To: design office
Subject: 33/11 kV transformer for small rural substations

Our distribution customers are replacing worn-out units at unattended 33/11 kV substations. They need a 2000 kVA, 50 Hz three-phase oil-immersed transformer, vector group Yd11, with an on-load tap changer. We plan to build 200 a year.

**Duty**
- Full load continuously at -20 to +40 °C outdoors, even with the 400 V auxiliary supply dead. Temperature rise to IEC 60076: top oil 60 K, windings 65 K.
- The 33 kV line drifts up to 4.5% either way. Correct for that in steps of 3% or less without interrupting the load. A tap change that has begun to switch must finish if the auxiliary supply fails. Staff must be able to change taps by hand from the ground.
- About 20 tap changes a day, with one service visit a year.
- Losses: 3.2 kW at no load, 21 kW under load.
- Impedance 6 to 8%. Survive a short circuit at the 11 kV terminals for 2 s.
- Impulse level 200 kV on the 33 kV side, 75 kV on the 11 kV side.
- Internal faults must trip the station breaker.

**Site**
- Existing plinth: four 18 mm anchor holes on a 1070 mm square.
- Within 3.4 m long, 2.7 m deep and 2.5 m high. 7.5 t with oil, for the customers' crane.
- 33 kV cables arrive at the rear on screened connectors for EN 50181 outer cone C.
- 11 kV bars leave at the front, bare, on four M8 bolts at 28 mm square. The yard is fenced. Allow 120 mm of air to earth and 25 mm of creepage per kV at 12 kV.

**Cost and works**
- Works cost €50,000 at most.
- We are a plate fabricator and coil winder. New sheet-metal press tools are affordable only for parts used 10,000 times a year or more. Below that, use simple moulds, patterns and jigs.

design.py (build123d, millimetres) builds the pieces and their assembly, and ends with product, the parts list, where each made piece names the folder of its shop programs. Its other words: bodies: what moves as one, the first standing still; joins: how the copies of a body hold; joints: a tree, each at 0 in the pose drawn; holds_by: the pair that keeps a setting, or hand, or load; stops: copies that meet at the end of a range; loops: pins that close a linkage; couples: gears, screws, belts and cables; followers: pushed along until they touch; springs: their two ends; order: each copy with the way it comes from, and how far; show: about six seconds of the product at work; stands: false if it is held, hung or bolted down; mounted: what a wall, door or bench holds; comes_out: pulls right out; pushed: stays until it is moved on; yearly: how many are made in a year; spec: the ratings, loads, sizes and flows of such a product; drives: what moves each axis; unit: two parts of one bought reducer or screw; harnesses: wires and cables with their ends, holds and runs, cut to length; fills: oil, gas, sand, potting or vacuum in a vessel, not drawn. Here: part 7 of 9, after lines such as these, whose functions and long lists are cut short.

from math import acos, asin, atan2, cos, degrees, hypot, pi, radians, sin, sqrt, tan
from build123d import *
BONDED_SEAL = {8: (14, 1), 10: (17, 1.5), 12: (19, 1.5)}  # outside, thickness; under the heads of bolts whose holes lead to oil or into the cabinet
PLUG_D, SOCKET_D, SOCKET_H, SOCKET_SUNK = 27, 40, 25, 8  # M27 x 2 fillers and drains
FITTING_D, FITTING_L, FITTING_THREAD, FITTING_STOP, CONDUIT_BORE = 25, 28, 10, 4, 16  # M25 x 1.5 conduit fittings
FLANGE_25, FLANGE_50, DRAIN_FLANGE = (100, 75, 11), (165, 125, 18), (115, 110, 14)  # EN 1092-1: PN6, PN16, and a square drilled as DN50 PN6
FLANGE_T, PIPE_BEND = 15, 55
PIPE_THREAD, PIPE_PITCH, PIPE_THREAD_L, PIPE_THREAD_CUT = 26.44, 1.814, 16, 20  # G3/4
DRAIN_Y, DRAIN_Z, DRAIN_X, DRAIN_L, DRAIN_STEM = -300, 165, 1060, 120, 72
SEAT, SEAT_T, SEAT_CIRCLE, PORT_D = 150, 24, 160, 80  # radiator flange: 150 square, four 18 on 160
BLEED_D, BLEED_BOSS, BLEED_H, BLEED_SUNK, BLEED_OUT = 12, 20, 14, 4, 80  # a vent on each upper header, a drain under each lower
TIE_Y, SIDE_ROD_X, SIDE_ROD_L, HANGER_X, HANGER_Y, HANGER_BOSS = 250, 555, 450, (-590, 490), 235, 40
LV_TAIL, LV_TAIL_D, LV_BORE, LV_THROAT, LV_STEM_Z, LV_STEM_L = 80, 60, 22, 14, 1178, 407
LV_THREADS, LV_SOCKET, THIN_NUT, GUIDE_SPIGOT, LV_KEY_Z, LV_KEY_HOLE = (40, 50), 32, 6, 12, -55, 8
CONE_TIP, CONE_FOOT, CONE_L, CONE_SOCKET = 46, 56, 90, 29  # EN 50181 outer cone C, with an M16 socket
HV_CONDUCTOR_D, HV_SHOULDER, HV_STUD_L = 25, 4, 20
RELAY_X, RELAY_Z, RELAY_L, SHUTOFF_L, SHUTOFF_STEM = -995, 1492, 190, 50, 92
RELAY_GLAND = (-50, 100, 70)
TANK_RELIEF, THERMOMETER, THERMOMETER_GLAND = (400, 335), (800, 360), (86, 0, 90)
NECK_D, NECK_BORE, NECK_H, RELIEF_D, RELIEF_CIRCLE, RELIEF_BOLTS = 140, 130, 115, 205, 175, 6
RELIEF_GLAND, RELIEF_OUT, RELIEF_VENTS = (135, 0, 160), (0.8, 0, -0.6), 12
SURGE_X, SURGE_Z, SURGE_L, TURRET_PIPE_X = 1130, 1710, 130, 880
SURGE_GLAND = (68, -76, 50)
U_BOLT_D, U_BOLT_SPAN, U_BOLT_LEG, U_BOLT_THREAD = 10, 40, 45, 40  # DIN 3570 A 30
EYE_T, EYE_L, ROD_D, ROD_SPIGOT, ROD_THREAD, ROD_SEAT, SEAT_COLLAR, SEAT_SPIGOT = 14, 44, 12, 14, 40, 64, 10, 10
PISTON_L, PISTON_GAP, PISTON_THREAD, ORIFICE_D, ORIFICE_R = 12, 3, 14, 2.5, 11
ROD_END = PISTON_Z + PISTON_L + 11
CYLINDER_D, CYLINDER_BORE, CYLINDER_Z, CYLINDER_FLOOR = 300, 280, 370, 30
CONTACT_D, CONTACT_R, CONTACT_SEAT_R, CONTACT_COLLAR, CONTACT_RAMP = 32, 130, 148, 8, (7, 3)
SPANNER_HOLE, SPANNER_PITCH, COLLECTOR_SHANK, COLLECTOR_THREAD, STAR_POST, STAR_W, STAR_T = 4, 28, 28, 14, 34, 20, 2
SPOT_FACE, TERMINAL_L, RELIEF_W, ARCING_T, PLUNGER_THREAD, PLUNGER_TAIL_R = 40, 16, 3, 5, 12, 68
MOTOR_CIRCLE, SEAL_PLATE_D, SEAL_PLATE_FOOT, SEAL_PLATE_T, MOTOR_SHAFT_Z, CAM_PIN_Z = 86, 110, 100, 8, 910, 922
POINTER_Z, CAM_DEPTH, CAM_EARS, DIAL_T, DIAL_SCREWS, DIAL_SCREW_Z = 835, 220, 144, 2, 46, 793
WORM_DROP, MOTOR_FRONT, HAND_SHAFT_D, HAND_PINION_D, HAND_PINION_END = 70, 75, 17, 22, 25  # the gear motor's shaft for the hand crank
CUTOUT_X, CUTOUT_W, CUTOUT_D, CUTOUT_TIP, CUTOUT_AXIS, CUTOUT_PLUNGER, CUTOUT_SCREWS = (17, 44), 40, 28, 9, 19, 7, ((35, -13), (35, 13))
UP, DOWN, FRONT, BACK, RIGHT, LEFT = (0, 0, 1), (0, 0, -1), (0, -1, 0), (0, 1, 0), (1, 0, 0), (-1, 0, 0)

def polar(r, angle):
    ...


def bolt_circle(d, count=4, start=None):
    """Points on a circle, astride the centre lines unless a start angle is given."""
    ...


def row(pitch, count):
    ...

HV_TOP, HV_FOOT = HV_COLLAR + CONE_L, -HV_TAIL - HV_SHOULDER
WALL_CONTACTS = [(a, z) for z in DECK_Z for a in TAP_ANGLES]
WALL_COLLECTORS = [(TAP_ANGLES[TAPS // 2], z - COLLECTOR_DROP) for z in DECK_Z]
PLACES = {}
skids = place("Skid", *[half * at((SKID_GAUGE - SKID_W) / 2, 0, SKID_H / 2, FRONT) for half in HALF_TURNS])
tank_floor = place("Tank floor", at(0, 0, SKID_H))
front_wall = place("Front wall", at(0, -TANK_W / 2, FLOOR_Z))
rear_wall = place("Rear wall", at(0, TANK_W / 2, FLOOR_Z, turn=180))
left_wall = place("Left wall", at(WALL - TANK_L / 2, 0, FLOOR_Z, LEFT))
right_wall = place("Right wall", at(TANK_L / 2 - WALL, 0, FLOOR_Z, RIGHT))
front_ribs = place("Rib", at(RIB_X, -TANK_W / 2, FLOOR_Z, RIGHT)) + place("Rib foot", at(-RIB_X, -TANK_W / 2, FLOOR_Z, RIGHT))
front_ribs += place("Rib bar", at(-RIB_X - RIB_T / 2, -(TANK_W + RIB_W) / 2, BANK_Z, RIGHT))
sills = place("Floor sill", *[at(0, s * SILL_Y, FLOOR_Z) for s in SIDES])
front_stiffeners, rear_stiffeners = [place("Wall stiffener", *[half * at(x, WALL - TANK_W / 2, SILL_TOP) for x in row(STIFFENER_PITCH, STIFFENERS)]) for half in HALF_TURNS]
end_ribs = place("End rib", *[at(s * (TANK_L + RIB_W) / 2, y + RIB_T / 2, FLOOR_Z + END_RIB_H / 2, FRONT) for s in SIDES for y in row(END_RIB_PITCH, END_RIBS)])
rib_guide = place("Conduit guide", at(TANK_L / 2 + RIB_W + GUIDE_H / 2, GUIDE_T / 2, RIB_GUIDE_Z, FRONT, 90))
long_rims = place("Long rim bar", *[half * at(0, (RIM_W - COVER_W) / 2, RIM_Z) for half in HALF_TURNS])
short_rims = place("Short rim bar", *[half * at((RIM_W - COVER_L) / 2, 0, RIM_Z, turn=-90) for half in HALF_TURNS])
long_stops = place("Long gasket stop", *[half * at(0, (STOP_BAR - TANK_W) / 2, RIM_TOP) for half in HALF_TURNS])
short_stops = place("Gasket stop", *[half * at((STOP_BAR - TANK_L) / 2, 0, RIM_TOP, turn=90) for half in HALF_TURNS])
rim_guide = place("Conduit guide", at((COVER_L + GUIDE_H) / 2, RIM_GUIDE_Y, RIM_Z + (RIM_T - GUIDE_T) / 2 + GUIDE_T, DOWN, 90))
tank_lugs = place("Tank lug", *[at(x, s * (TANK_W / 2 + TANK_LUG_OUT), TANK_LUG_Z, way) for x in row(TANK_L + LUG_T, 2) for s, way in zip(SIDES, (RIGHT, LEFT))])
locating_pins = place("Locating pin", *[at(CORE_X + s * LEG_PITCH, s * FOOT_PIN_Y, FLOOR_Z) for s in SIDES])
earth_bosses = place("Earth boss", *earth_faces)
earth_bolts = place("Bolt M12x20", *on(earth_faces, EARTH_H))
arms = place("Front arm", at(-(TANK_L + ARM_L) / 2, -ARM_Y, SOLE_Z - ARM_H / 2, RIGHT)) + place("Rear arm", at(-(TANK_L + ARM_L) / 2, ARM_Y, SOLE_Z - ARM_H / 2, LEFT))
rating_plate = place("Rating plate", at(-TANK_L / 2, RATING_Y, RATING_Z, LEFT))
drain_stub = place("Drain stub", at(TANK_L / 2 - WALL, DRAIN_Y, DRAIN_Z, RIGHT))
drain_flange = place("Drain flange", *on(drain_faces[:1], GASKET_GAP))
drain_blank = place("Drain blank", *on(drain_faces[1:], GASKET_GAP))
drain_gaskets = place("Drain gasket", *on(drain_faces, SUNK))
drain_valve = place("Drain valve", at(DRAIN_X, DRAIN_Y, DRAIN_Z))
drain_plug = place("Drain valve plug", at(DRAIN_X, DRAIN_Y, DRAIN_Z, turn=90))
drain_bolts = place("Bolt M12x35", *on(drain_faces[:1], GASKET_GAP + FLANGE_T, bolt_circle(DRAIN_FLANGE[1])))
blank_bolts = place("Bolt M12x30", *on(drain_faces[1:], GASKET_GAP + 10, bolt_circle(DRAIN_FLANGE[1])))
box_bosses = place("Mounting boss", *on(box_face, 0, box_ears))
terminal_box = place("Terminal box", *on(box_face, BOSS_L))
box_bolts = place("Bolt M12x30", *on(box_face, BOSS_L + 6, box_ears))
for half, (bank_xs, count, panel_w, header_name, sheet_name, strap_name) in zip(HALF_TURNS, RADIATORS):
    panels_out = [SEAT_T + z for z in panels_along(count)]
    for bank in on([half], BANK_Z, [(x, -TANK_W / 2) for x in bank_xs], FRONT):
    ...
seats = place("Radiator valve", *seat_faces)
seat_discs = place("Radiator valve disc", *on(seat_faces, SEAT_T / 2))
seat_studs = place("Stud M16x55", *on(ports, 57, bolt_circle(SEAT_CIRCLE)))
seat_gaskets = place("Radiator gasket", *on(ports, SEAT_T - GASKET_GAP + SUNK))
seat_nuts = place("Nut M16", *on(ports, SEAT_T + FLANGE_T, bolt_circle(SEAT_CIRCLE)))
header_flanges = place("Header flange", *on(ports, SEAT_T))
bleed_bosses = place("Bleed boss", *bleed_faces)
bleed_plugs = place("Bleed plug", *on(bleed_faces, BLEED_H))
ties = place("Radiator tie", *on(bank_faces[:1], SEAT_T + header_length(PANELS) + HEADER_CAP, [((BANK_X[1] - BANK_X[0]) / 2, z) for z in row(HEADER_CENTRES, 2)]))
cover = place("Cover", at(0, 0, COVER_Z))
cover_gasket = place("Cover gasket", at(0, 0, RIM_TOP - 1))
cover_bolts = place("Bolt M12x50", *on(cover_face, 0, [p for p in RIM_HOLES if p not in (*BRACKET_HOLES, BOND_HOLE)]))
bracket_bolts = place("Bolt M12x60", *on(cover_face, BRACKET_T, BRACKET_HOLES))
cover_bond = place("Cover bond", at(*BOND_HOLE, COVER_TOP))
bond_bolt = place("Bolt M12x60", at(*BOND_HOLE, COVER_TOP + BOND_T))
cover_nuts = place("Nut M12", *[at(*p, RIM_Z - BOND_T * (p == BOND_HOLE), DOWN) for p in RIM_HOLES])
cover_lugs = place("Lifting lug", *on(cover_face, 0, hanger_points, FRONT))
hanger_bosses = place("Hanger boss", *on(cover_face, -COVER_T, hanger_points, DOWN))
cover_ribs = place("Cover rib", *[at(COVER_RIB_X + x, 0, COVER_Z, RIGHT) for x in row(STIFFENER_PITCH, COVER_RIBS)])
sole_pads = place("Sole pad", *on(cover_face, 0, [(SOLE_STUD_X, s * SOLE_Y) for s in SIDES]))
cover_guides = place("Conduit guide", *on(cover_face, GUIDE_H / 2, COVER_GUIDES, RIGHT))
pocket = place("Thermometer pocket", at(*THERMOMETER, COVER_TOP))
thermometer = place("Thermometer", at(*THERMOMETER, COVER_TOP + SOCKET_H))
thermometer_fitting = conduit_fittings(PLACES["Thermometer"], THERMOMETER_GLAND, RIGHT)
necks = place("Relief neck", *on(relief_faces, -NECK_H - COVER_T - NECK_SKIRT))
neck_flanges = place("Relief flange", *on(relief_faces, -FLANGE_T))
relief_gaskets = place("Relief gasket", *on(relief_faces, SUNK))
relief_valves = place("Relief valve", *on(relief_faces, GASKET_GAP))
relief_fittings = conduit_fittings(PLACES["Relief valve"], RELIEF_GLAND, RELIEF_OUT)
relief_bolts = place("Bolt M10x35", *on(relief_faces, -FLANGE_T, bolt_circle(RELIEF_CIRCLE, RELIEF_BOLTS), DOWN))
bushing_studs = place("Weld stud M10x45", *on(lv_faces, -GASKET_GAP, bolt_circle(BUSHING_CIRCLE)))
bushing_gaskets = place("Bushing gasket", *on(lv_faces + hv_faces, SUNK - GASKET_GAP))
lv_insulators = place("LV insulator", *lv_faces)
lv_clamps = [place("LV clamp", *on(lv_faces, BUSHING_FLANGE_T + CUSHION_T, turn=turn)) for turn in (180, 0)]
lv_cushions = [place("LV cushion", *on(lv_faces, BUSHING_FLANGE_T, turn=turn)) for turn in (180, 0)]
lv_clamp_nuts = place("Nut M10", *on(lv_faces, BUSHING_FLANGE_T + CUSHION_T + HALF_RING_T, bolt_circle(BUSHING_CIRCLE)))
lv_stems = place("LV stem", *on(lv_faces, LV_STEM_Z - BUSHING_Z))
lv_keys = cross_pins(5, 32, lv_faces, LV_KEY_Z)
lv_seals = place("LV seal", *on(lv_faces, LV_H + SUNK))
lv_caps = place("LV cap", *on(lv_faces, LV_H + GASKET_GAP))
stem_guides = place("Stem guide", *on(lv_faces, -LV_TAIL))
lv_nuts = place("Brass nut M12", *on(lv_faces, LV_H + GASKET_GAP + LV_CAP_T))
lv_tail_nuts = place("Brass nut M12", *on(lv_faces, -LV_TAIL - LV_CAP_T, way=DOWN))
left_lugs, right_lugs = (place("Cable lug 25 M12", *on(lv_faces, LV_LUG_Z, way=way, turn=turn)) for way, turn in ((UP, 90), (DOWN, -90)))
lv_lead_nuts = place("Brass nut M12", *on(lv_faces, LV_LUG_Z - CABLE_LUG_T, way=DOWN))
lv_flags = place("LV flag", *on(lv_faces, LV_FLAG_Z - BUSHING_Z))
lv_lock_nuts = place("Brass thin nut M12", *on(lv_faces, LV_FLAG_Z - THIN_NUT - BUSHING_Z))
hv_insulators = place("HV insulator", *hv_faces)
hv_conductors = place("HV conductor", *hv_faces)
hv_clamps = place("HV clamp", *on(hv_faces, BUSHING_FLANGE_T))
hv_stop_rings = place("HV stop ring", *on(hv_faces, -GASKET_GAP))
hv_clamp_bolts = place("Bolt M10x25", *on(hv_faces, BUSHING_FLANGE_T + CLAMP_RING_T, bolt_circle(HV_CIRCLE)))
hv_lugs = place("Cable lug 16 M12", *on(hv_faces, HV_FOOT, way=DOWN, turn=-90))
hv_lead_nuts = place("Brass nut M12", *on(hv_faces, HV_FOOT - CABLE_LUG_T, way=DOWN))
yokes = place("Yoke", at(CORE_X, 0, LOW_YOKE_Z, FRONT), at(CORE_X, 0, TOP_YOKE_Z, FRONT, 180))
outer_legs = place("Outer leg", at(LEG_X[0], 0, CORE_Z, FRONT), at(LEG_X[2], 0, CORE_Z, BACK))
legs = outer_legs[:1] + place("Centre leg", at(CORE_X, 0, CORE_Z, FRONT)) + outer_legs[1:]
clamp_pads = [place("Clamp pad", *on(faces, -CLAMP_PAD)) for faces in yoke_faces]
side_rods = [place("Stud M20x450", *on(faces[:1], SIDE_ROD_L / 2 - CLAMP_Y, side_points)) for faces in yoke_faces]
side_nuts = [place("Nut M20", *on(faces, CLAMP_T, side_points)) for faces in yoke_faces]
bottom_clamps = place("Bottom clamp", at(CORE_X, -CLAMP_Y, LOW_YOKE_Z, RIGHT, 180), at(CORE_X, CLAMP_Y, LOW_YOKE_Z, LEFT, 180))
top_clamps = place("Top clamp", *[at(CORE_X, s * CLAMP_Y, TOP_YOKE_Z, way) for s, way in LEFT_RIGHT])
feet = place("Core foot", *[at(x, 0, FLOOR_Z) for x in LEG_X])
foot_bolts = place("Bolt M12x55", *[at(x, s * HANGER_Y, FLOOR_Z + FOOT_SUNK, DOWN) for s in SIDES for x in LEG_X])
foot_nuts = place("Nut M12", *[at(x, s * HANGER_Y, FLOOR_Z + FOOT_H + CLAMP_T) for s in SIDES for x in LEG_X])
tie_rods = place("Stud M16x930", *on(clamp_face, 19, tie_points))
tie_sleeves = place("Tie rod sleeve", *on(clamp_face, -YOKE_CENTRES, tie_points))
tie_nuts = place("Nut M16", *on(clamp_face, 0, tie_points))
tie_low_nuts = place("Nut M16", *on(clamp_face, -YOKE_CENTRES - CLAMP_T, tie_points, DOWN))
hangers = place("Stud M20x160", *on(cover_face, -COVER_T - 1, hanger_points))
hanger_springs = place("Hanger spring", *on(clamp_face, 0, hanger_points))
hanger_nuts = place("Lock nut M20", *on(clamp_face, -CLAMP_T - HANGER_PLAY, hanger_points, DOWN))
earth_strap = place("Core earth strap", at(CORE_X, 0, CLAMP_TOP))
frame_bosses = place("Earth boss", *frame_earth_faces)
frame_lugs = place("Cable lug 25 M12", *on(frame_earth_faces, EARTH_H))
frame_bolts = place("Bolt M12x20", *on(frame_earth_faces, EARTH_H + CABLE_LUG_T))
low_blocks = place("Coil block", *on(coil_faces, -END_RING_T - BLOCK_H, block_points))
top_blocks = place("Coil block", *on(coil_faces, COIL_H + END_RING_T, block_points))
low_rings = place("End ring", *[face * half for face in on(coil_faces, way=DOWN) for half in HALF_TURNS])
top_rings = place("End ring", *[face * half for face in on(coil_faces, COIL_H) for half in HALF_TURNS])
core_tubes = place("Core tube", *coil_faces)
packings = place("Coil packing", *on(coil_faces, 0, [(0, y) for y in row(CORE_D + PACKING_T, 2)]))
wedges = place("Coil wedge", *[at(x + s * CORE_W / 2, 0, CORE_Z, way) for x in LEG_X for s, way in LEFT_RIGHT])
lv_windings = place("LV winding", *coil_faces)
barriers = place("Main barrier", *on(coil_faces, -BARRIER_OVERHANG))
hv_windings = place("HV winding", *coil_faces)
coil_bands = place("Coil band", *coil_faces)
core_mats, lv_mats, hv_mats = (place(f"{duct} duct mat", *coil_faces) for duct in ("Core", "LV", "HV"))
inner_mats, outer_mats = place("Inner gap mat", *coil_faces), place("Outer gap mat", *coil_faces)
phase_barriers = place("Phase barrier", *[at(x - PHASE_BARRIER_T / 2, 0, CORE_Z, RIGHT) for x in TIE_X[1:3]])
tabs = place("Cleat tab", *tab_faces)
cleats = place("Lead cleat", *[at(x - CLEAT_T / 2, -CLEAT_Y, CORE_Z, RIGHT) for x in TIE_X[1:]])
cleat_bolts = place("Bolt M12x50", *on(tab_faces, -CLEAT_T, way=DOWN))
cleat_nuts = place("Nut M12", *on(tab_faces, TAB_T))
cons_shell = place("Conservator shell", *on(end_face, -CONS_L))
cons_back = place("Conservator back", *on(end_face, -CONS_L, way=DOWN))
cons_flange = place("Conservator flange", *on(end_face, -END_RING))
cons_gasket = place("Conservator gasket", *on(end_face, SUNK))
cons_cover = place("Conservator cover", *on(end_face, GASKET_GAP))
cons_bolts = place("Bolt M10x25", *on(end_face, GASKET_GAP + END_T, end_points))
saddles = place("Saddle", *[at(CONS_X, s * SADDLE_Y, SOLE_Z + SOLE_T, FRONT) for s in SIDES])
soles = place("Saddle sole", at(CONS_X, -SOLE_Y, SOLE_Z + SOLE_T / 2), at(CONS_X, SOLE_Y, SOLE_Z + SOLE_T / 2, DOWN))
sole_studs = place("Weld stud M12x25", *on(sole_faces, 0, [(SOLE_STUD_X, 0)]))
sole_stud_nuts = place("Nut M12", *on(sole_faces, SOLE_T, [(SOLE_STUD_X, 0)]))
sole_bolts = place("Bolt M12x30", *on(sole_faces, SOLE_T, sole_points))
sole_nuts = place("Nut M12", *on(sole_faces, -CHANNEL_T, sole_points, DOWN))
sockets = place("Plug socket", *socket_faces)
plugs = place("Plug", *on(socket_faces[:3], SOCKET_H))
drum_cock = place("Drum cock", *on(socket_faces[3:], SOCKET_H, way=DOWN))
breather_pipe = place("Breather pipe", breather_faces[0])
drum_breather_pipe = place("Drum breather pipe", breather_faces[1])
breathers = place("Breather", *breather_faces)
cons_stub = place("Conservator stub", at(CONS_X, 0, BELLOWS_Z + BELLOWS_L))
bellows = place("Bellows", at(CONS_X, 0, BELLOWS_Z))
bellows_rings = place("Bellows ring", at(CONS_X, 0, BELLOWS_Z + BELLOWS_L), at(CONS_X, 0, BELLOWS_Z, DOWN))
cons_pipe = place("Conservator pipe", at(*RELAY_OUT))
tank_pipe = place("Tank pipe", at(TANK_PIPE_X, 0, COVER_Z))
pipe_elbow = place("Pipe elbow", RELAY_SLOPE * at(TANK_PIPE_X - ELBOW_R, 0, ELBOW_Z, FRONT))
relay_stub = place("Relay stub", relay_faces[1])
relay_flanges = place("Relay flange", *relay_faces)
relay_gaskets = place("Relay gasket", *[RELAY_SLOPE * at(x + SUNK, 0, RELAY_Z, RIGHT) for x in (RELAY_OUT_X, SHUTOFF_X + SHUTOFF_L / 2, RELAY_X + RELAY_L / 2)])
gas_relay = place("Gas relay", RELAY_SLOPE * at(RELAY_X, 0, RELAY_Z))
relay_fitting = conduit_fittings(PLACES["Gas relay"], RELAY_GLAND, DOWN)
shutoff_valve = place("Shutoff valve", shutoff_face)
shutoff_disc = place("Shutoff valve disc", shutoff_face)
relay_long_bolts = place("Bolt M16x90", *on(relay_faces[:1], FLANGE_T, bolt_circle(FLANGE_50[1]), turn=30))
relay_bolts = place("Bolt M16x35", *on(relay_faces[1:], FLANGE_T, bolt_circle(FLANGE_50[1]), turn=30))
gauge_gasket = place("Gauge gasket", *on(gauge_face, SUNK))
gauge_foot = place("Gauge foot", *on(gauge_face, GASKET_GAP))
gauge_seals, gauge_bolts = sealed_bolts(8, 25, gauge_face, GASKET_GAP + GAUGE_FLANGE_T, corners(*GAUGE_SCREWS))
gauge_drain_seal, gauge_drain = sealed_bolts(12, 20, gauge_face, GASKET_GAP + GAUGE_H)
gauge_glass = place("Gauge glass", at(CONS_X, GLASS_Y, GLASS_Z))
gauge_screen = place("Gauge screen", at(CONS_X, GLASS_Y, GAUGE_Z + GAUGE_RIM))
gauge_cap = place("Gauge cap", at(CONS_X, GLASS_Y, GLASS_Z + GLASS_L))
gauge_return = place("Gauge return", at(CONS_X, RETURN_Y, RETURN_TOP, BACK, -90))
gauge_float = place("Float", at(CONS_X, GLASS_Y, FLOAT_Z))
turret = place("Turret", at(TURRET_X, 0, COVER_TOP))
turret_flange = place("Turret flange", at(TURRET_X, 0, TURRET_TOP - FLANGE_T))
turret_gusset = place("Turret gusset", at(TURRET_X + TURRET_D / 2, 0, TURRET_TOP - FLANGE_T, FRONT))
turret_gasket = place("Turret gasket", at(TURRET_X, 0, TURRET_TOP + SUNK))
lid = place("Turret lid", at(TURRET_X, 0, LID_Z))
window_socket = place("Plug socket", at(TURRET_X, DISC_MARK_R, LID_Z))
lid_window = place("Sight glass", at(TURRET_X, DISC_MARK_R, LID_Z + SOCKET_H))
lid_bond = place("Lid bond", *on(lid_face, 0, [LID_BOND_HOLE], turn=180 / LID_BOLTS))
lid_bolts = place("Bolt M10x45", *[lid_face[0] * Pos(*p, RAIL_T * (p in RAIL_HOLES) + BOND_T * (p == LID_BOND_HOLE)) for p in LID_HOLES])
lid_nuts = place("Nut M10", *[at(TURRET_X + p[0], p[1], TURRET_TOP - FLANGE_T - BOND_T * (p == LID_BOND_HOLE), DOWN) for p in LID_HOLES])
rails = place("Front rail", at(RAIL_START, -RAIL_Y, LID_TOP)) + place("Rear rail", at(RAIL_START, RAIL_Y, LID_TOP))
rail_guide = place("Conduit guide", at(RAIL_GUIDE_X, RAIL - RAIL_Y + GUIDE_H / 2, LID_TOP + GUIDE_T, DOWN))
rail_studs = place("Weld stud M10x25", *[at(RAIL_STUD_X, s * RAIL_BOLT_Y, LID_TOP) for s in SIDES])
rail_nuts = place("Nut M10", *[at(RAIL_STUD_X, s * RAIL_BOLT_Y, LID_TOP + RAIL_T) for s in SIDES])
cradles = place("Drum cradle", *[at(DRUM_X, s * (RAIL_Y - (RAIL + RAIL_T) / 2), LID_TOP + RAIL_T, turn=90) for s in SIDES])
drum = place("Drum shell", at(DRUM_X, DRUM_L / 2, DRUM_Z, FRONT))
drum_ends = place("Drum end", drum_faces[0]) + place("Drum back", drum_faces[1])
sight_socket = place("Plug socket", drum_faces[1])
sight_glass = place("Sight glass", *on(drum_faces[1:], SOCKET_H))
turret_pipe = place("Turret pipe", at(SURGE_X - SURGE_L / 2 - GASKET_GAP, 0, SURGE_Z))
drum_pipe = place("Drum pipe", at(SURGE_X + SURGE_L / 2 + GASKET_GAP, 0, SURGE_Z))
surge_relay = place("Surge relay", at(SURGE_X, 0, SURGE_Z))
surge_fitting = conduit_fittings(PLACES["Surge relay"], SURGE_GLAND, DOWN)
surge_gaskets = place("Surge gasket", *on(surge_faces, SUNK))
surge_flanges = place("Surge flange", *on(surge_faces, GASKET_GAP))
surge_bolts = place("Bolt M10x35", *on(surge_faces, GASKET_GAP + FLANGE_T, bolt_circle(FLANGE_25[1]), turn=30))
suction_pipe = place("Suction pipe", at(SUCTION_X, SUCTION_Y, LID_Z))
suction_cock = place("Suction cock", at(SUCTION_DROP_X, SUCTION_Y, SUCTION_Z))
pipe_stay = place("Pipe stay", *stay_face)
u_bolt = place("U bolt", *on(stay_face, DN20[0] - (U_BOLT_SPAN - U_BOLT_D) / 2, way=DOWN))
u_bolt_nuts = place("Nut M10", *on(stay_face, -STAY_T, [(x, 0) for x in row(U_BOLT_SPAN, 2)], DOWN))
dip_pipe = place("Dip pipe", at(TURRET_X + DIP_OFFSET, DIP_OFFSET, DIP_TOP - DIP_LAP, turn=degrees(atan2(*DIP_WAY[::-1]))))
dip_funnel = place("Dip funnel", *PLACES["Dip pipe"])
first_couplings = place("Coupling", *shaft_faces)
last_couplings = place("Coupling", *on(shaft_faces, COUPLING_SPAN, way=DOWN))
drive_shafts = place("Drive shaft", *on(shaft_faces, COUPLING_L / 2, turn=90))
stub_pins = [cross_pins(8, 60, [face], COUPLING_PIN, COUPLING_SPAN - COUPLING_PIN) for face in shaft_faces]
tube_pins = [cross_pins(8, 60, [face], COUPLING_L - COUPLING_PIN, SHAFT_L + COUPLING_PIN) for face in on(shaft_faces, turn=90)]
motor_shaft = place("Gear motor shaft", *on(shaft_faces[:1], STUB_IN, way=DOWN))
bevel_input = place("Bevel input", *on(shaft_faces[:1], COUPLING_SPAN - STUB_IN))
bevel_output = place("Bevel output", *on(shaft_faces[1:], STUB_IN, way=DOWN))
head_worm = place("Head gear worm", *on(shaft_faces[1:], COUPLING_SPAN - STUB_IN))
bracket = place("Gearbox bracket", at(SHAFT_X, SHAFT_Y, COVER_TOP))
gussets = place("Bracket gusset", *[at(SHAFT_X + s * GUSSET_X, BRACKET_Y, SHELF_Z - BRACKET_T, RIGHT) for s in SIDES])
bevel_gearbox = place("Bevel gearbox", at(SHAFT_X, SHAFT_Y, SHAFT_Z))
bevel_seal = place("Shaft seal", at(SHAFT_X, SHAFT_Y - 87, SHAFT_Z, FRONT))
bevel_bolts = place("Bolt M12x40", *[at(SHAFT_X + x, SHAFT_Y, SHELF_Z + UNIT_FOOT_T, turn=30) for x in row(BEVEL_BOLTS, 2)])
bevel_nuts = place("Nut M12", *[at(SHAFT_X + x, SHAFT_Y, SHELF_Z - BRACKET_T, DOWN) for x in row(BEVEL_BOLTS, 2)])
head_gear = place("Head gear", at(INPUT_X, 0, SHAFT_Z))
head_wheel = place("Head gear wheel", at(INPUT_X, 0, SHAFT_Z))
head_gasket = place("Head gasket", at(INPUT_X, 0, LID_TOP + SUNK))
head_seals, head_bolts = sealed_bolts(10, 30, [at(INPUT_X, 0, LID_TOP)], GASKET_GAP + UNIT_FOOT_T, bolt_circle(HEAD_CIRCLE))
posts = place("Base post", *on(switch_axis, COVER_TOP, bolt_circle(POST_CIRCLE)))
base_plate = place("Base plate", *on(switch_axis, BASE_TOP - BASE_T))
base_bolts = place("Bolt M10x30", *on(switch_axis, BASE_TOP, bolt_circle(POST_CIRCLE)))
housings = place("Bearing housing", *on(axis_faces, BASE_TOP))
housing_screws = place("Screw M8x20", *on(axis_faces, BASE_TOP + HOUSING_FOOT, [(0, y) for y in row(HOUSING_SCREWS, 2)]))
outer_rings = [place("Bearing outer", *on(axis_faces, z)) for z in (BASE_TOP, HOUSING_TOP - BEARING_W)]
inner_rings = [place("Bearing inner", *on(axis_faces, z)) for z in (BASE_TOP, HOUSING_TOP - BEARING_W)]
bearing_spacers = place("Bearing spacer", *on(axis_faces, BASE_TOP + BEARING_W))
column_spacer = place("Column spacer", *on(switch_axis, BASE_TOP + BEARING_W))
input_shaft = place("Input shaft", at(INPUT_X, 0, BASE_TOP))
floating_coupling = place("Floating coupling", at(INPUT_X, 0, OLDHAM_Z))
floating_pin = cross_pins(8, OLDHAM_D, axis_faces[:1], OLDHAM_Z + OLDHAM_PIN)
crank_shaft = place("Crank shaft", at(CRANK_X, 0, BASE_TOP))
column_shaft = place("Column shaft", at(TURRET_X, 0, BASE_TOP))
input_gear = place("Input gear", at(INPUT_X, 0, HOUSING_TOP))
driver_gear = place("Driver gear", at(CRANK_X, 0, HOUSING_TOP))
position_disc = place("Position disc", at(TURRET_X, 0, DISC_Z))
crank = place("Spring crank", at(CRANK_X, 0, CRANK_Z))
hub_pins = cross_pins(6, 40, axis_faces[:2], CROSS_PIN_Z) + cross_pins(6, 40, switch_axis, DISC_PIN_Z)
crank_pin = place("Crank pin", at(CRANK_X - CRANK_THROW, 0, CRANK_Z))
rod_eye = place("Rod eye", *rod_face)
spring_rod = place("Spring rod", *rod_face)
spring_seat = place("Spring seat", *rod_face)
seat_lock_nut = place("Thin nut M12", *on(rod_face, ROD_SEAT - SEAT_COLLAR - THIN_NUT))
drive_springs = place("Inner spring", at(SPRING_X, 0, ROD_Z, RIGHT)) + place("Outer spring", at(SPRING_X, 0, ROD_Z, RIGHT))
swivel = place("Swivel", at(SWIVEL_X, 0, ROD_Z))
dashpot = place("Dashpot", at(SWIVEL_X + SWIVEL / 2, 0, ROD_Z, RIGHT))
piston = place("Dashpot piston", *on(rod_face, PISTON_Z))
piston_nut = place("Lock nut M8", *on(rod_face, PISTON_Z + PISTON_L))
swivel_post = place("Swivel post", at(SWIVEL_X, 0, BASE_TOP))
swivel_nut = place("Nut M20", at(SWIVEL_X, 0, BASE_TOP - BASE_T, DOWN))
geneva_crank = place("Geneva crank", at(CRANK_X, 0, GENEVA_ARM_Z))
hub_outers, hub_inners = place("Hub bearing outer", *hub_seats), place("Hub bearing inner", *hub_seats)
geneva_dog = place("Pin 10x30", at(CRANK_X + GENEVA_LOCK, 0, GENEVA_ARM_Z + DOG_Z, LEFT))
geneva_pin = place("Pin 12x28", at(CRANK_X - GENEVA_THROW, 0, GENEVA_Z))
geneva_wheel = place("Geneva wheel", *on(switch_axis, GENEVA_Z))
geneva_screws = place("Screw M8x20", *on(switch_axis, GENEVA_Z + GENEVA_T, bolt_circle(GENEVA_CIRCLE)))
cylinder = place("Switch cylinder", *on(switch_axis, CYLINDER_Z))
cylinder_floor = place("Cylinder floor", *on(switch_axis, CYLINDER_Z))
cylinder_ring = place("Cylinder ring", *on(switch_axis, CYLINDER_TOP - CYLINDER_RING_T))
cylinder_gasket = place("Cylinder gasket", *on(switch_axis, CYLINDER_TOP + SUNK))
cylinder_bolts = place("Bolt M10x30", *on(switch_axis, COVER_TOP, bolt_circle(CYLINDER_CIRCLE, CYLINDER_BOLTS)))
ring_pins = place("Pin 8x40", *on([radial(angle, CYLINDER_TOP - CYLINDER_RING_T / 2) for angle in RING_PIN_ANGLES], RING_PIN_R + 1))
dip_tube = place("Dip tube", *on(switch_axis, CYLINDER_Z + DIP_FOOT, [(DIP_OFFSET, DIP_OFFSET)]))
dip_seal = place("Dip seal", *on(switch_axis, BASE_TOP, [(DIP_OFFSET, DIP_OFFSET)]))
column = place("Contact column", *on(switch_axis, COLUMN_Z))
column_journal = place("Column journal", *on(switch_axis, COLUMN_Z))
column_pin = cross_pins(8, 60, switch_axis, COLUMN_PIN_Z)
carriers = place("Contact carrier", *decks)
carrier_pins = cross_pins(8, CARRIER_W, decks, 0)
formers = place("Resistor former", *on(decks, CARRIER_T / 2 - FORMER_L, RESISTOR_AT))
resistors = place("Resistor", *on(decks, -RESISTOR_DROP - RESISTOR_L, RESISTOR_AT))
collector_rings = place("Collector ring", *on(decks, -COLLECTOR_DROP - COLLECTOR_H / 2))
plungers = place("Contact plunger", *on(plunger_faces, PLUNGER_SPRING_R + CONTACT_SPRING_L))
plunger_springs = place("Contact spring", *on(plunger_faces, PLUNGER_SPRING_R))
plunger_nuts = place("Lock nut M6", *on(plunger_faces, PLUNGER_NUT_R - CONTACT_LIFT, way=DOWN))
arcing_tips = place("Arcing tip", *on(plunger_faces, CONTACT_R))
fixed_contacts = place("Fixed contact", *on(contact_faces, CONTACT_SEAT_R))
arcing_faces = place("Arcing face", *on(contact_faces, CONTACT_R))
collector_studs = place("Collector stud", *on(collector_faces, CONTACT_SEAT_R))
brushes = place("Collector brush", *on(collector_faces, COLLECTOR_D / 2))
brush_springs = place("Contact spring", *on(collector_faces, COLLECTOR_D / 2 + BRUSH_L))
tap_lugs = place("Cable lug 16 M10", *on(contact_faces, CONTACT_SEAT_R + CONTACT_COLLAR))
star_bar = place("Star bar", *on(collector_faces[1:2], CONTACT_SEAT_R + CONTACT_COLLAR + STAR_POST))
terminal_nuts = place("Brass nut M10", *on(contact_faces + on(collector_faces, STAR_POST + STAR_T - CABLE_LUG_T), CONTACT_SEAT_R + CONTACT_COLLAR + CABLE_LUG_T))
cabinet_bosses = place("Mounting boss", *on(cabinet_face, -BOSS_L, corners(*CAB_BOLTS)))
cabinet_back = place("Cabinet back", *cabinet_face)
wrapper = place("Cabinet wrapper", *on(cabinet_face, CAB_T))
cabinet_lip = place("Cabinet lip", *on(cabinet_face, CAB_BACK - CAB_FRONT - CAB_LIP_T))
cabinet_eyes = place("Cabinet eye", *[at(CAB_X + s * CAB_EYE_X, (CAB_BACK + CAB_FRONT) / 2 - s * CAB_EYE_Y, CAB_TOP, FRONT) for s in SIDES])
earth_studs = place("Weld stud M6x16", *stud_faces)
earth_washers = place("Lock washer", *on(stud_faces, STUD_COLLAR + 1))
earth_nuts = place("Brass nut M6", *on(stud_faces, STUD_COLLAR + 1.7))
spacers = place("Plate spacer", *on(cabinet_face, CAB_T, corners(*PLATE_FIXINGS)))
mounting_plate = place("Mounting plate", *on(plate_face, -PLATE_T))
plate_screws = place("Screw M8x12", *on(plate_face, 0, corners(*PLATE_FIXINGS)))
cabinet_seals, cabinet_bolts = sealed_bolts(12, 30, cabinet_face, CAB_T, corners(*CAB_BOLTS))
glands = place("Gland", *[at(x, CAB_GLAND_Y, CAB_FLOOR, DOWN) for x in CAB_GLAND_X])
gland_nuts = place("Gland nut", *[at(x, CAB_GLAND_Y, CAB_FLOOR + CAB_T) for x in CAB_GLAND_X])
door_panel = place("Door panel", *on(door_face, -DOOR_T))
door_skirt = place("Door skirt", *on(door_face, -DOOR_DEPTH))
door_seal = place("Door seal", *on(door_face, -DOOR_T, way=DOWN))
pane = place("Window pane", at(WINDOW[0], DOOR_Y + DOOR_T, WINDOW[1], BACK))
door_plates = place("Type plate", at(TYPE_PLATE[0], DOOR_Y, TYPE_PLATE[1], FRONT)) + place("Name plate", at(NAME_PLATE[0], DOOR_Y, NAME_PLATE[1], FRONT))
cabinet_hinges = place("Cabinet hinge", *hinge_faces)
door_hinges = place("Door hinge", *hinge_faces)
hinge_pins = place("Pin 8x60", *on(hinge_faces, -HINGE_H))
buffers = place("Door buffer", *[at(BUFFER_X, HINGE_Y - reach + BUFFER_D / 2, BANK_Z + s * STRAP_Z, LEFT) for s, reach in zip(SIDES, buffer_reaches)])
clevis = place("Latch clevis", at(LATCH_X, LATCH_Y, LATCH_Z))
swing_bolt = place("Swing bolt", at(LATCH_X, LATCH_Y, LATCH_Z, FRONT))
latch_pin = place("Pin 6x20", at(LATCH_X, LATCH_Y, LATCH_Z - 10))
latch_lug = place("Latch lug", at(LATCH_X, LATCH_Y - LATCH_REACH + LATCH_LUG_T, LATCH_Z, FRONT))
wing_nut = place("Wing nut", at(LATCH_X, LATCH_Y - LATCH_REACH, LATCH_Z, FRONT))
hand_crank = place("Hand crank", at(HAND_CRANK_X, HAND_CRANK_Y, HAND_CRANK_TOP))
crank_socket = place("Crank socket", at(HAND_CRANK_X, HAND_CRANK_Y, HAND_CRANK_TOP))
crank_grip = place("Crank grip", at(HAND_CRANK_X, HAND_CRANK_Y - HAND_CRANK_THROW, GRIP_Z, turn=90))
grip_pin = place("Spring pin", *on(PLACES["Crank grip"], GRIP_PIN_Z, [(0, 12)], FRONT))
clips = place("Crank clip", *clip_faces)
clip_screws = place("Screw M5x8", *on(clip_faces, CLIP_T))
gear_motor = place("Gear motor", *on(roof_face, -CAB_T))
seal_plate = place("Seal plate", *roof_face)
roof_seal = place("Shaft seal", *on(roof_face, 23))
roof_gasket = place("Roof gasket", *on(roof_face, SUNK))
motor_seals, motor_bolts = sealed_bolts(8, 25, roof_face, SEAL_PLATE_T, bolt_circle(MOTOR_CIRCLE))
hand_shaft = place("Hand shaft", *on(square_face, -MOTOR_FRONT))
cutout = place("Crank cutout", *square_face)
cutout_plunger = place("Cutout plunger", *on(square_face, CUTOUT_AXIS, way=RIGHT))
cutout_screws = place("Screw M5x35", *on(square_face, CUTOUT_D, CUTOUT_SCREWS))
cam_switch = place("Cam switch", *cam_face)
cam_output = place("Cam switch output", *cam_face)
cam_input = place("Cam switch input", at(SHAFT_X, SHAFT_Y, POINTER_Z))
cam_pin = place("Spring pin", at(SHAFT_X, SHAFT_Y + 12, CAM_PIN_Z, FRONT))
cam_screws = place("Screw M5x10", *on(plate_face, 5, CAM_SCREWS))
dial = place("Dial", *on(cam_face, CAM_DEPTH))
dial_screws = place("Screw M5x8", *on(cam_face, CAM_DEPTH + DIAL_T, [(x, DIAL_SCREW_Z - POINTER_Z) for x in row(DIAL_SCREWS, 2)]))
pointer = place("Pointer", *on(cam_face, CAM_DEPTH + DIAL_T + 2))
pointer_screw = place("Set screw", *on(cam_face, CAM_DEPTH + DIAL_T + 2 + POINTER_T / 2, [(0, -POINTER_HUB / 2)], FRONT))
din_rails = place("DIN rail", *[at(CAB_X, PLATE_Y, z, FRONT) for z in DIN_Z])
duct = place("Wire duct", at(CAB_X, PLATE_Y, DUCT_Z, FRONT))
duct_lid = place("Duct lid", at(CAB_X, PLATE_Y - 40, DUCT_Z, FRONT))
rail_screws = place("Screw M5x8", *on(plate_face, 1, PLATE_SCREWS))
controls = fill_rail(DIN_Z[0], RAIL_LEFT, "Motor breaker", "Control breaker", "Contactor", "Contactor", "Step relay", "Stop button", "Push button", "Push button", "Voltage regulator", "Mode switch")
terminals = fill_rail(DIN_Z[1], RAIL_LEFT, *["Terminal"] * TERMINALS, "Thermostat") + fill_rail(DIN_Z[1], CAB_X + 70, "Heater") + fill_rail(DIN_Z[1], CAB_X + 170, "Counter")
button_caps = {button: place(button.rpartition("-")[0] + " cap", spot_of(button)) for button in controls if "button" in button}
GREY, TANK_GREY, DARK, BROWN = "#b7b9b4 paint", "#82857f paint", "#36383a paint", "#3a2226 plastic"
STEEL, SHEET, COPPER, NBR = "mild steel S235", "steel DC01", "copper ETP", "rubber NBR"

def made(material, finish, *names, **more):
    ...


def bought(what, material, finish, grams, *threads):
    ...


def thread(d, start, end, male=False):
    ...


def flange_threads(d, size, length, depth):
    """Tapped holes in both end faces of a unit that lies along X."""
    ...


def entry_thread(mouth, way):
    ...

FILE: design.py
def standard(kind, norm, **more):
    return {name: {"bought": f"{norm} {name.split()[-1]}", **more} for name in PLACES if name.rpartition(" ")[0] == kind}


DRAIN_VALVE, SHUTOFF_VALVE, RADIATOR_VALVE = "plug valve DN50 PN6 with reduced bore", "butterfly valve DN50", "weld-on radiator butterfly valve DN80"
GEAR_MOTOR = "worm gearbox with brake motor 400 V 180 W 120 rpm, torque limiter and declutching hand shaft"
PUSH_BUTTON, STOP_BUTTON, CUTOUT = "rail push button 230 V", "latching rail emergency stop button 230 V", "plunger limit switch 230 V with break contact"
BEVEL_GEARBOX, HEAD_GEAR, CAM_SWITCH = "bevel gearbox 1:1", "worm reducer 10:1", "rotary cam limit switch with worm gearbox 120:1, 230 V"
PLATED = "nickel silver"  # bright tin; on the collector's sliding parts silver
PIECES = {
    **made(STEEL, DARK, "Skid", "Tank floor", "Drain stub", "Drain flange", "Drain blank"),
    # At the relief pressure the walls and their stiffeners carry up to 175 MPa, half the yield of this grade
    **made("structural steel S355", TANK_GREY, "Front wall", "Rear wall", "Left wall", "Right wall", "End rib", "Wall stiffener", "Tank lug"),
    **made(STEEL, TANK_GREY, "Rib", "Rib foot", "Rib bar", "Front arm", "Rear arm", "Floor sill", "Mounting boss", "Locating pin", "Pipe stay"),
    **made(STEEL, GREY, "Long rim bar", "Short rim bar", "Gasket stop", "Long gasket stop", "Lifting lug", "Conduit guide", "Cover", "Sole pad", "HV stop ring", "Hanger boss", "Thermometer pocket",
           "Cover rib", "Header", "Rear header", "Bleed boss", "Header cap", "Header flange", "Radiator strap", "Rear radiator strap", "Radiator tie", "Relief neck", "Relief flange",
           "Conservator shell", "Conservator back", "Conservator flange", "Conservator cover", "Saddle", "Saddle sole", "Plug socket", "Conservator stub",
           "Conservator pipe", "Tank pipe", "Relay stub", "Relay flange", "Breather pipe", "Turret", "Turret flange", "Turret gusset", "Turret lid", "Turret pipe", "Base post",
           "Drum pipe", "Surge flange", "Suction pipe", "Dip pipe", "Dip funnel", "Drum shell", "Drum end", "Drum back", "Drum breather pipe", "Drum cradle", "Front rail", "Rear rail",
           "Gearbox bracket", "Bracket gusset", "Cabinet lip", "Cabinet eye", "Cabinet hinge", "Door hinge", "Latch clevis", "Latch lug", "Plate spacer"),
    **made(SHEET, GREY, "Radiator sheet", "Rear radiator sheet", "Cabinet back", "Cabinet wrapper", "Door panel", "Door skirt"),
    **made(STEEL, "#8c3a2b paint", "Top clamp", "Bottom clamp", "Cleat tab"),
    **made(STEEL, "zinc steel", "Base plate", "Swivel post", "Hand crank", "Crank socket"),
    **made("galvanised steel DX51D", "zinc steel", "Mounting plate"),
    **made("stainless steel 304", "stainless steel 304", "Gauge return", "Earth boss", "Rating plate", "HV clamp", "LV clamp", "Coupling", "Drive shaft", "Swing bolt", "Bellows ring"),
    **made("steel C45", "steel C45", "Input shaft", "Crank shaft", "Column shaft", "Spring crank", "Spring rod", "Spring seat", "Dashpot piston", "Bearing housing", "Bearing spacer",
           "Column spacer", "Floating coupling"),
    **made("alloy steel 42CrMo4", "steel C45", "Input gear", "Crank pin", "Geneva crank", "Geneva wheel"),
    **made("bronze CuSn12", "phosphor bronze", "Driver gear", "Swivel", "Dashpot", "Rod eye"),
    **made("spring steel", "spring steel", "Outer spring", "Inner spring", "Contact spring", "Hanger spring"),
    **made("aluminium 6061-T6", "aluminium 6061-T6", "Gauge cap", "Cylinder ring", "Position disc", "Seal plate"),
    **made("aluminium A356", "aluminium 6061-T6", "Gauge foot"),
    **made("aluminium 5052-H32", "#3c5ea8 paint", "Type plate"),
    **made("aluminium 5052-H32", "#352e33 paint", "Name plate", "Pointer"),
    **made("aluminium 5052-H32", "#dcdcd8 paint", "Dial"),
    **made("aluminium 5052-H32", "#f0eef2 paint", "Gauge screen"),
    **made("grain-oriented electrical steel", "steel DC01", "Yoke", "Outer leg", "Centre leg"),
    **made("copper winding", "copper", "LV winding", "HV winding"),
    **made(COPPER, "copper", "Fixed contact"),
    **made(COPPER, PLATED, "Star bar", "Core earth strap", "Cover bond", "Lid bond", "Collector stud", "Collector ring"),
    **made("copper CuCr1Zr", "copper", "Contact plunger"),
    **made("copper CuCr1Zr", PLATED, "Collector brush"),
    **made("tungsten-copper contact", "copper", "Arcing tip", "Arcing face"),  # turned from bar
    **made(COPPER, PLATED, "LV stem", threads=[thread(12, 0, LV_THREADS[0], True), thread(12, LV_STEM_L - LV_THREADS[1], LV_STEM_L, True)]),
    **made(COPPER, PLATED, "HV conductor", threads=[thread(12, HV_FOOT - HV_STUD_L, HV_FOOT - RELIEF_W, True), thread(16, HV_TOP, HV_TOP - CONE_SOCKET)]),
    **made("brass CC754S", PLATED, "LV flag", threads=[thread(12, 0, LV_SOCKET)]),
    **made("brass C360", PLATED, "LV cap"),
    **made("cast epoxy", "#8a4a32 plastic", "HV insulator"),
    **made("nichrome", "stainless steel 304", "Resistor"),
    **made("ceramic steatite", "#d8d2c0 plastic", "Resistor former"),
    **made("porcelain", BROWN, "LV insulator"),  # the finish is a glaze
    **made("insulation winding", "#b98d55 plastic", "Core tube", "Main barrier", "Coil band", "Core duct mat", "LV duct mat", "HV duct mat", "Inner gap mat", "Outer gap mat", "Tie rod sleeve"),
    **made("pressboard", "#b98d55 plastic", "Clamp pad", "Coil wedge", "LV cushion"),
    **made("laminated pressboard", "#b98d55 plastic", "End ring", "Coil packing", "Phase barrier"),
    **made("densified wood", "beech", "Coil block", "Core foot", "Lead cleat"),
    **made("filament-wound GRP", "#b9bd78 plastic", "Switch cylinder", "Contact column", "Dip tube"),
    **made("G10 laminate", "#9c3524 plastic", "Cylinder floor", "Contact carrier"),
    **made("phenolic laminate", "#6b4226 plastic", "Column journal", "Stem guide"),
    **made(NBR, "black rubber", "Cover gasket", "Radiator gasket", "Drain gasket", "Relief gasket", "Bushing gasket", "LV seal",
           "Conservator gasket", "Relay gasket", "Gauge gasket", "Turret gasket", "Surge gasket", "Head gasket", "Cylinder gasket", "Roof gasket"),
    **made("foam", "black rubber", "Door seal"),
    **made("borosilicate glass 3.3", "clear", "Gauge glass"),
    **made("soda-lime glass", "clear", "Window pane"),
    **made("foam", "#c01830 plastic", "Float"),  # rigid closed-cell nitrile
    **made("acetal (POM)", "#d8d6cc plastic", "Crank grip"),
    **standard("Bolt", "ISO4017"),
    **standard("Screw", "ISO4762"),
    **standard("Stud", "ROD"),
    **standard("Pin", "ISO2338"),
    **standard("Nut", "ISO4032"),
    **standard("Brass nut", "ISO4032", material="brass C360", finish="brass C360"),
    **standard("Thin nut", "ISO4035"),
    **standard("Brass thin nut", "ISO4035", material="brass C360", finish="nickel silver"),
    "Brass nut M12": {"bought": "ISO4032 M12", "material": "brass C360", "finish": "nickel silver"},
    "Wing nut": {"bought": "DIN315 M8"},
    **{f"Lock nut M{d}": bought(f"all-metal prevailing torque nut M{d}, ISO 7042", "steel C45", "zinc steel", grams, thread(d, 0, d)) for d, grams in ((6, 2.6), (8, 5.5), (20, 70))},
    **{f"Bonded seal M{d}": bought(f"bonded seal washer M{d} with nitrile lip", "stainless steel 304", "stainless steel 304", 1) for d in BONDED_SEAL},
    "Dip seal": bought("nitrile hose 15 x 27, cut to length", NBR, "black rubber", 11),
    "Door buffer": bought("self-adhesive rubber buffer 22 x 10", NBR, "#b7b9b4 rubber", 4),
    "Set screw": {"bought": "ISO4026 M3x5"},
    "Spring pin": bought("slotted spring pin 4 x 24, ISO 8752", "spring steel", "blackened steel", 1.4),
    "Lock washer": bought("serrated lock washer 6, DIN 6798", "spring steel", "zinc steel", 0.3),
    **{f"Cable lug {mm2} M{d}": bought(f"tinned compression lug {mm2} mm2 M{d}, DIN 46235", COPPER, PLATED, grams) for mm2, d, grams in ((16, 10, 13), (16, 12, 13), (25, 12, 17))},
    "U bolt": bought("U-bolt A 30 M10, DIN 3570", STEEL, "zinc steel", 95, *[thread(U_BOLT_D, (x, 0, U_BOLT_LEG), (x, 0, U_BOLT_LEG - U_BOLT_THREAD), True) for x in row(U_BOLT_SPAN, 2)]),
    "Conduit fitting": bought("conduit fitting M25 x 1.5, IP66", "PA6", "#e8b41c plastic", 18, thread(FITTING_D, 0, -FITTING_THREAD, True)),
    "Gland": {"bought": "GLAND M16"},
    "Gland nut": {"bought": "ISO4035 M16x1.5"},
    "Bearing outer": {"bought": "BEARING 6004"},
    "Bearing inner": {"bought": "BEARING 6004"},
    "Hub bearing outer": {"bought": "BEARING 6804"},
    "Hub bearing inner": {"bought": "BEARING 6804"},
    **{f"Weld stud M{d}x{length}": bought(f"drawn-arc weld stud M{d} x {length}, ISO 13918", STEEL, "zinc steel", grams, thread(d, 3, length, True))
       for d, length, grams in ((6, 16, 4), (10, 25, 16), (10, 45, 28), (12, 25, 23))},
    "Pipe elbow": bought("welding elbow 90 degrees 2D 60.3 x 3.6, EN 10253", STEEL, GREY, 400),
    "Bellows": bought("stainless steel bellows DN50, 76 x 60, from stock", "stainless steel 304", "stainless steel 304", 200),
    "Shaft seal": bought("radial shaft seal 25 x 46 x 7", NBR, "black rubber", 15),
    "Plug": bought("screw plug M27 x 2 with seal", STEEL, "zinc steel", 130, thread(PLUG_D, 0, -16, True)),
    "Sight glass": bought("oil sight glass M27 x 2 with seal", "brass CW617N", "brass C360", 80, thread(PLUG_D, 0, -16, True)),
    "Drain valve": bought(DRAIN_VALVE, "cast iron", "#2c2e38 paint", 4200, *flange_threads(12, DRAIN_FLANGE, DRAIN_L, FLANGE_T)),
    "Drain valve plug": bought(DRAIN_VALVE, "brass CW617N", "#2c2e38 paint", 600),
    "Radiator valve": bought(RADIATOR_VALVE, STEEL, TANK_GREY, 3000, *[thread(16, (x, y, 0), (x, y, SEAT_T)) for x, y in bolt_circle(SEAT_CIRCLE)]),
    "Radiator valve disc": bought(RADIATOR_VALVE, STEEL, "zinc steel", 180),
    "Bleed plug": bought("screw plug M12 with seal", STEEL, "zinc steel", 18, thread(BLEED_D, 0, -10, True)),
    "Shutoff valve": bought(SHUTOFF_VALVE, "cast iron", "#2c2e38 paint", 4000),
    "Shutoff valve disc": bought(SHUTOFF_VALVE, "stainless steel 304", "stainless steel 304", 190),
    "Suction cock": bought("ball cock G3/4", "brass CW617N", "brass C360", 350, thread(PIPE_THREAD, 0, PIPE_THREAD_L)),
    "Drum cock": bought("ball cock M27 x 2", "brass CW617N", "nickel silver", 350, thread(PLUG_D, 0, 16, True)),
    "Breather": bought("silica gel breather 1 kg with oil trap", "aluminium A356", "#5f7fb5 plastic", 3200, thread(PIPE_THREAD, 0, PIPE_THREAD_L)),

    "Gas relay": bought("gas relay DN50 with alarm and trip contacts, 230 V", "aluminium A356", "#969a95 paint", 6500, *flange_threads(16, FLANGE_50, RELAY_L, 18),
                        entry_thread(RELAY_GLAND, DOWN)),
    "Surge relay": bought("oil surge relay DN25 with trip contact, 230 V", "aluminium A356", GREY, 4000, *flange_threads(10, FLANGE_25, SURGE_L, 20), entry_thread(SURGE_GLAND, DOWN)),
    "Relief valve": bought("pressure relief valve 55 kPa, bore 130, with bleed screw and trip contact, 230 V", "aluminium A356", "#c9c7c2 paint", 6000,
                           *[thread(10, (u, v, 0), (u, v, 20)) for u, v in bolt_circle(RELIEF_CIRCLE, RELIEF_BOLTS)], entry_thread(RELIEF_GLAND, RELIEF_OUT)),
    "Thermometer": bought("dial thermometer 0 to 120 C with two contacts, 230 V", "stainless steel 304", "stainless steel 304", 900, thread(PLUG_D, 0, -16, True),
                          entry_thread(THERMOMETER_GLAND, RIGHT)),
    "Terminal box": bought("terminal box IP65 with 20 terminals and 6 glands", "aluminium A380", GREY, 2800),
    "Gear motor": bought(GEAR_MOTOR, "aluminium A380", "#3d5f8f paint", 8000, *[thread(8, (u, v, 0), (u, v, -14)) for u, v in bolt_circle(MOTOR_CIRCLE)],
                         *[thread(5, (u, -MOTOR_FRONT, v - WORM_DROP), (u, 10 - MOTOR_FRONT, v - WORM_DROP)) for u, v in CUTOUT_SCREWS]),
    "Crank cutout": bought(CUTOUT, "PA6-GF30", "dark grey plastic", 50),
    "Cutout plunger": bought(CUTOUT, "stainless steel 304", "stainless steel 304", 6),
    "Gear motor shaft": bought(GEAR_MOTOR, "steel C45", "steel C45", 850),
    "Hand shaft": bought(GEAR_MOTOR, "steel C45", "steel C45", 190),
    "Bevel gearbox": bought(BEVEL_GEARBOX, "aluminium A356", GREY, 6000),
    "Bevel input": bought(BEVEL_GEARBOX, "steel C45", "steel C45", 1100),
    "Bevel output": bought(BEVEL_GEARBOX, "steel C45", "steel C45", 1000),
    "Head gear": bought(HEAD_GEAR, "aluminium A356", GREY, 5500),
    "Head gear worm": bought(HEAD_GEAR, "steel C45", "steel C45", 800),
    "Head gear wheel": bought(HEAD_GEAR, "bronze CuSn12", "phosphor bronze", 4000),
    "Cam switch": bought(CAM_SWITCH, "PA6-GF30", "#d9b21e plastic", 1500,
                         *[thread(5, (u, DIAL_SCREW_Z - POINTER_Z, CAM_DEPTH), (u, DIAL_SCREW_Z - POINTER_Z, CAM_DEPTH - 10)) for u in row(DIAL_SCREWS, 2)]),
    "Cam switch input": bought(CAM_SWITCH, "stainless steel 304", "stainless steel 304", 100),
    "Cam switch output": bought(CAM_SWITCH, "stainless steel 304", "stainless steel 304", 250),
    "Crank clip": bought("spring tool clip 12", "stainless spring steel 301", "stainless steel 304", 7) | {"flexible": True},
    "DIN rail": bought("DIN rail 35 x 7.5, slotted", "galvanised steel DX51D", "zinc steel", 140),
    "Wire duct": bought("slotted wiring duct 40 x 40", "PVC", "grey plastic", 90),
    "Duct lid": bought("clip-on lid for wiring duct 40", "PVC", "grey plastic", 40),
    "Motor breaker": bought("motor protection breaker and isolator 400 V 0.63 to 1 A", "PA6 V0", "light grey plastic", 260),
    "Control breaker": bought("miniature circuit breaker 230 V 2 A", "PA6 V0", "white plastic", 110),
    "Contactor": bought("contactor 400 V 9 A, coil 230 V", "PA6 V0", "dark grey plastic", 320),
    "Step relay": bought("step-by-step relay 230 V", "PA6 V0", "light grey plastic", 180),
    "Push button": bought(PUSH_BUTTON, "PA6 V0", "light grey plastic", 60),
    "Push button cap": bought(PUSH_BUTTON, "PA6 V0", "dark grey plastic", 2),
    "Stop button": bought(STOP_BUTTON, "PA6 V0", "#e8b41c plastic", 65),
    "Stop button cap": bought(STOP_BUTTON, "PA6 V0", "#c0281e plastic", 6),
    "Mode switch": bought("rail selector switch 230 V, local - off - auto", "PA6 V0", "light grey plastic", 90),
    "Counter": bought("rail pulse counter 230 V", "PA6 V0", "light grey plastic", 80),
    "Voltage regulator": bought("tap changer controller 230 V 8 W", "PC V0", "light grey plastic", 450),
    "Terminal": bought("terminal block 4 mm2", "PA6 V0", "grey plastic", 10),
    "Thermostat": bought("cabinet thermostat 230 V", "PA6 V0", "light grey plastic", 50),
    "Heater": bought("self-limiting PTC cabinet heater 230 V 50 W", "aluminium 6063-T6", "aluminium 6061-T6", 300),
}
for name, tapped in {
    "Hanger boss": [thread(20, 0, HANGER_BOSS)],
    "Rod eye": [thread(8, EYE_L, EYE_L - ROD_SPIGOT - 2)],
    "Spring rod": [thread(8, EYE_L - ROD_SPIGOT, EYE_L - RELIEF_W, True), thread(ROD_D, EYE_L, EYE_L + ROD_THREAD, True), thread(8, ROD_END - PISTON_THREAD, ROD_END, True)],
    "Spring seat": [thread(ROD_D, ROD_SEAT - SEAT_COLLAR, ROD_SEAT)],
    "Fixed contact": [thread(CONTACT_D, CONTACT_R + ARCING_T - CONTACT_SEAT_R, -RELIEF_W, True), thread(10, CONTACT_COLLAR + RELIEF_W, CONTACT_COLLAR + TERMINAL_L, True)],
    "Collector stud": [thread(CONTACT_D, -COLLECTOR_THREAD, -RELIEF_W, True), thread(10, CONTACT_COLLAR + STAR_POST + RELIEF_W, CONTACT_COLLAR + STAR_POST + TERMINAL_L, True)],
    "Switch cylinder": [thread(CONTACT_D, *[(*polar(r, angle), z - CYLINDER_Z) for r in (CONTACT_SEAT_R, CYLINDER_BORE / 2)]) for angle, z in WALL_CONTACTS + WALL_COLLECTORS],
}.items():
    PIECES[name]["threads"] = tapped


def share(copies, k, count):
    """The k-th of count equal parts of a list."""
    size = len(copies) // count
    return copies[k * size : (k + 1) * size]


def join(how, these, those):
    """Pairs two lists of copies; the longer is shared out evenly over the shorter."""
    count = max(len(these), len(those))
    return [[these[k * len(these) // count], those[k * len(those) // count], how] for k in range(count)]


def join_all(how, these, those):
    return [[a, b, how] for a in these for b in those]


drive_axles = input_shaft + crank_shaft + column_shaft
JOINS = [
    # Tank, cover and conservators: MAG fillet welds; their studs are arc welded
    *join("weld", skids + front_wall + rear_wall + left_wall + right_wall + locating_pins + sills, tank_floor),
    *join_all("weld", front_wall + rear_wall, left_wall + right_wall),
    *join("weld", long_rims + short_rims, front_wall + rear_wall + left_wall + right_wall),
    *join_all("weld", long_rims, short_rims),
    *join("weld", long_stops, long_rims),
    *join("weld", short_stops, short_rims),
    *join("weld", seats, front_wall + rear_wall),
    *join("weld", front_ribs + front_stiffeners + cabinet_bosses, front_wall),
    *join("weld", rear_stiffeners, rear_wall),
    *join("weld", front_stiffeners, sills[:1]),
    *join("weld", rear_stiffeners, sills[1:]),
    *join("weld", rim_guide, short_rims[1:]),
    *join("weld", end_ribs, left_wall + right_wall),
    *join("weld", rib_guide, end_ribs[-2:-1]),
    *join("weld", rail_guide, rails[:1]),
    *join("weld", tank_lugs[:2] + earth_bosses[:1] + arms, left_wall),
    *join("weld", tank_lugs[2:] + earth_bosses[1:] + box_bosses + drain_stub + pipe_stay, right_wall),
    *join("weld", cover, cover_ribs + cover_lugs + cover_guides + hanger_bosses + sole_pads + bushing_studs + hv_stop_rings + pocket + necks[:1] + tank_pipe + turret + posts),
    *join("weld", sole_studs, sole_pads),
    *join("weld", tank_pipe + relay_stub, pipe_elbow),
    *join("weld", drain_flange + neck_flanges + relay_flanges + surge_flanges + turret_flange, drain_stub + necks + cons_pipe + relay_stub + turret_pipe + drum_pipe + turret),
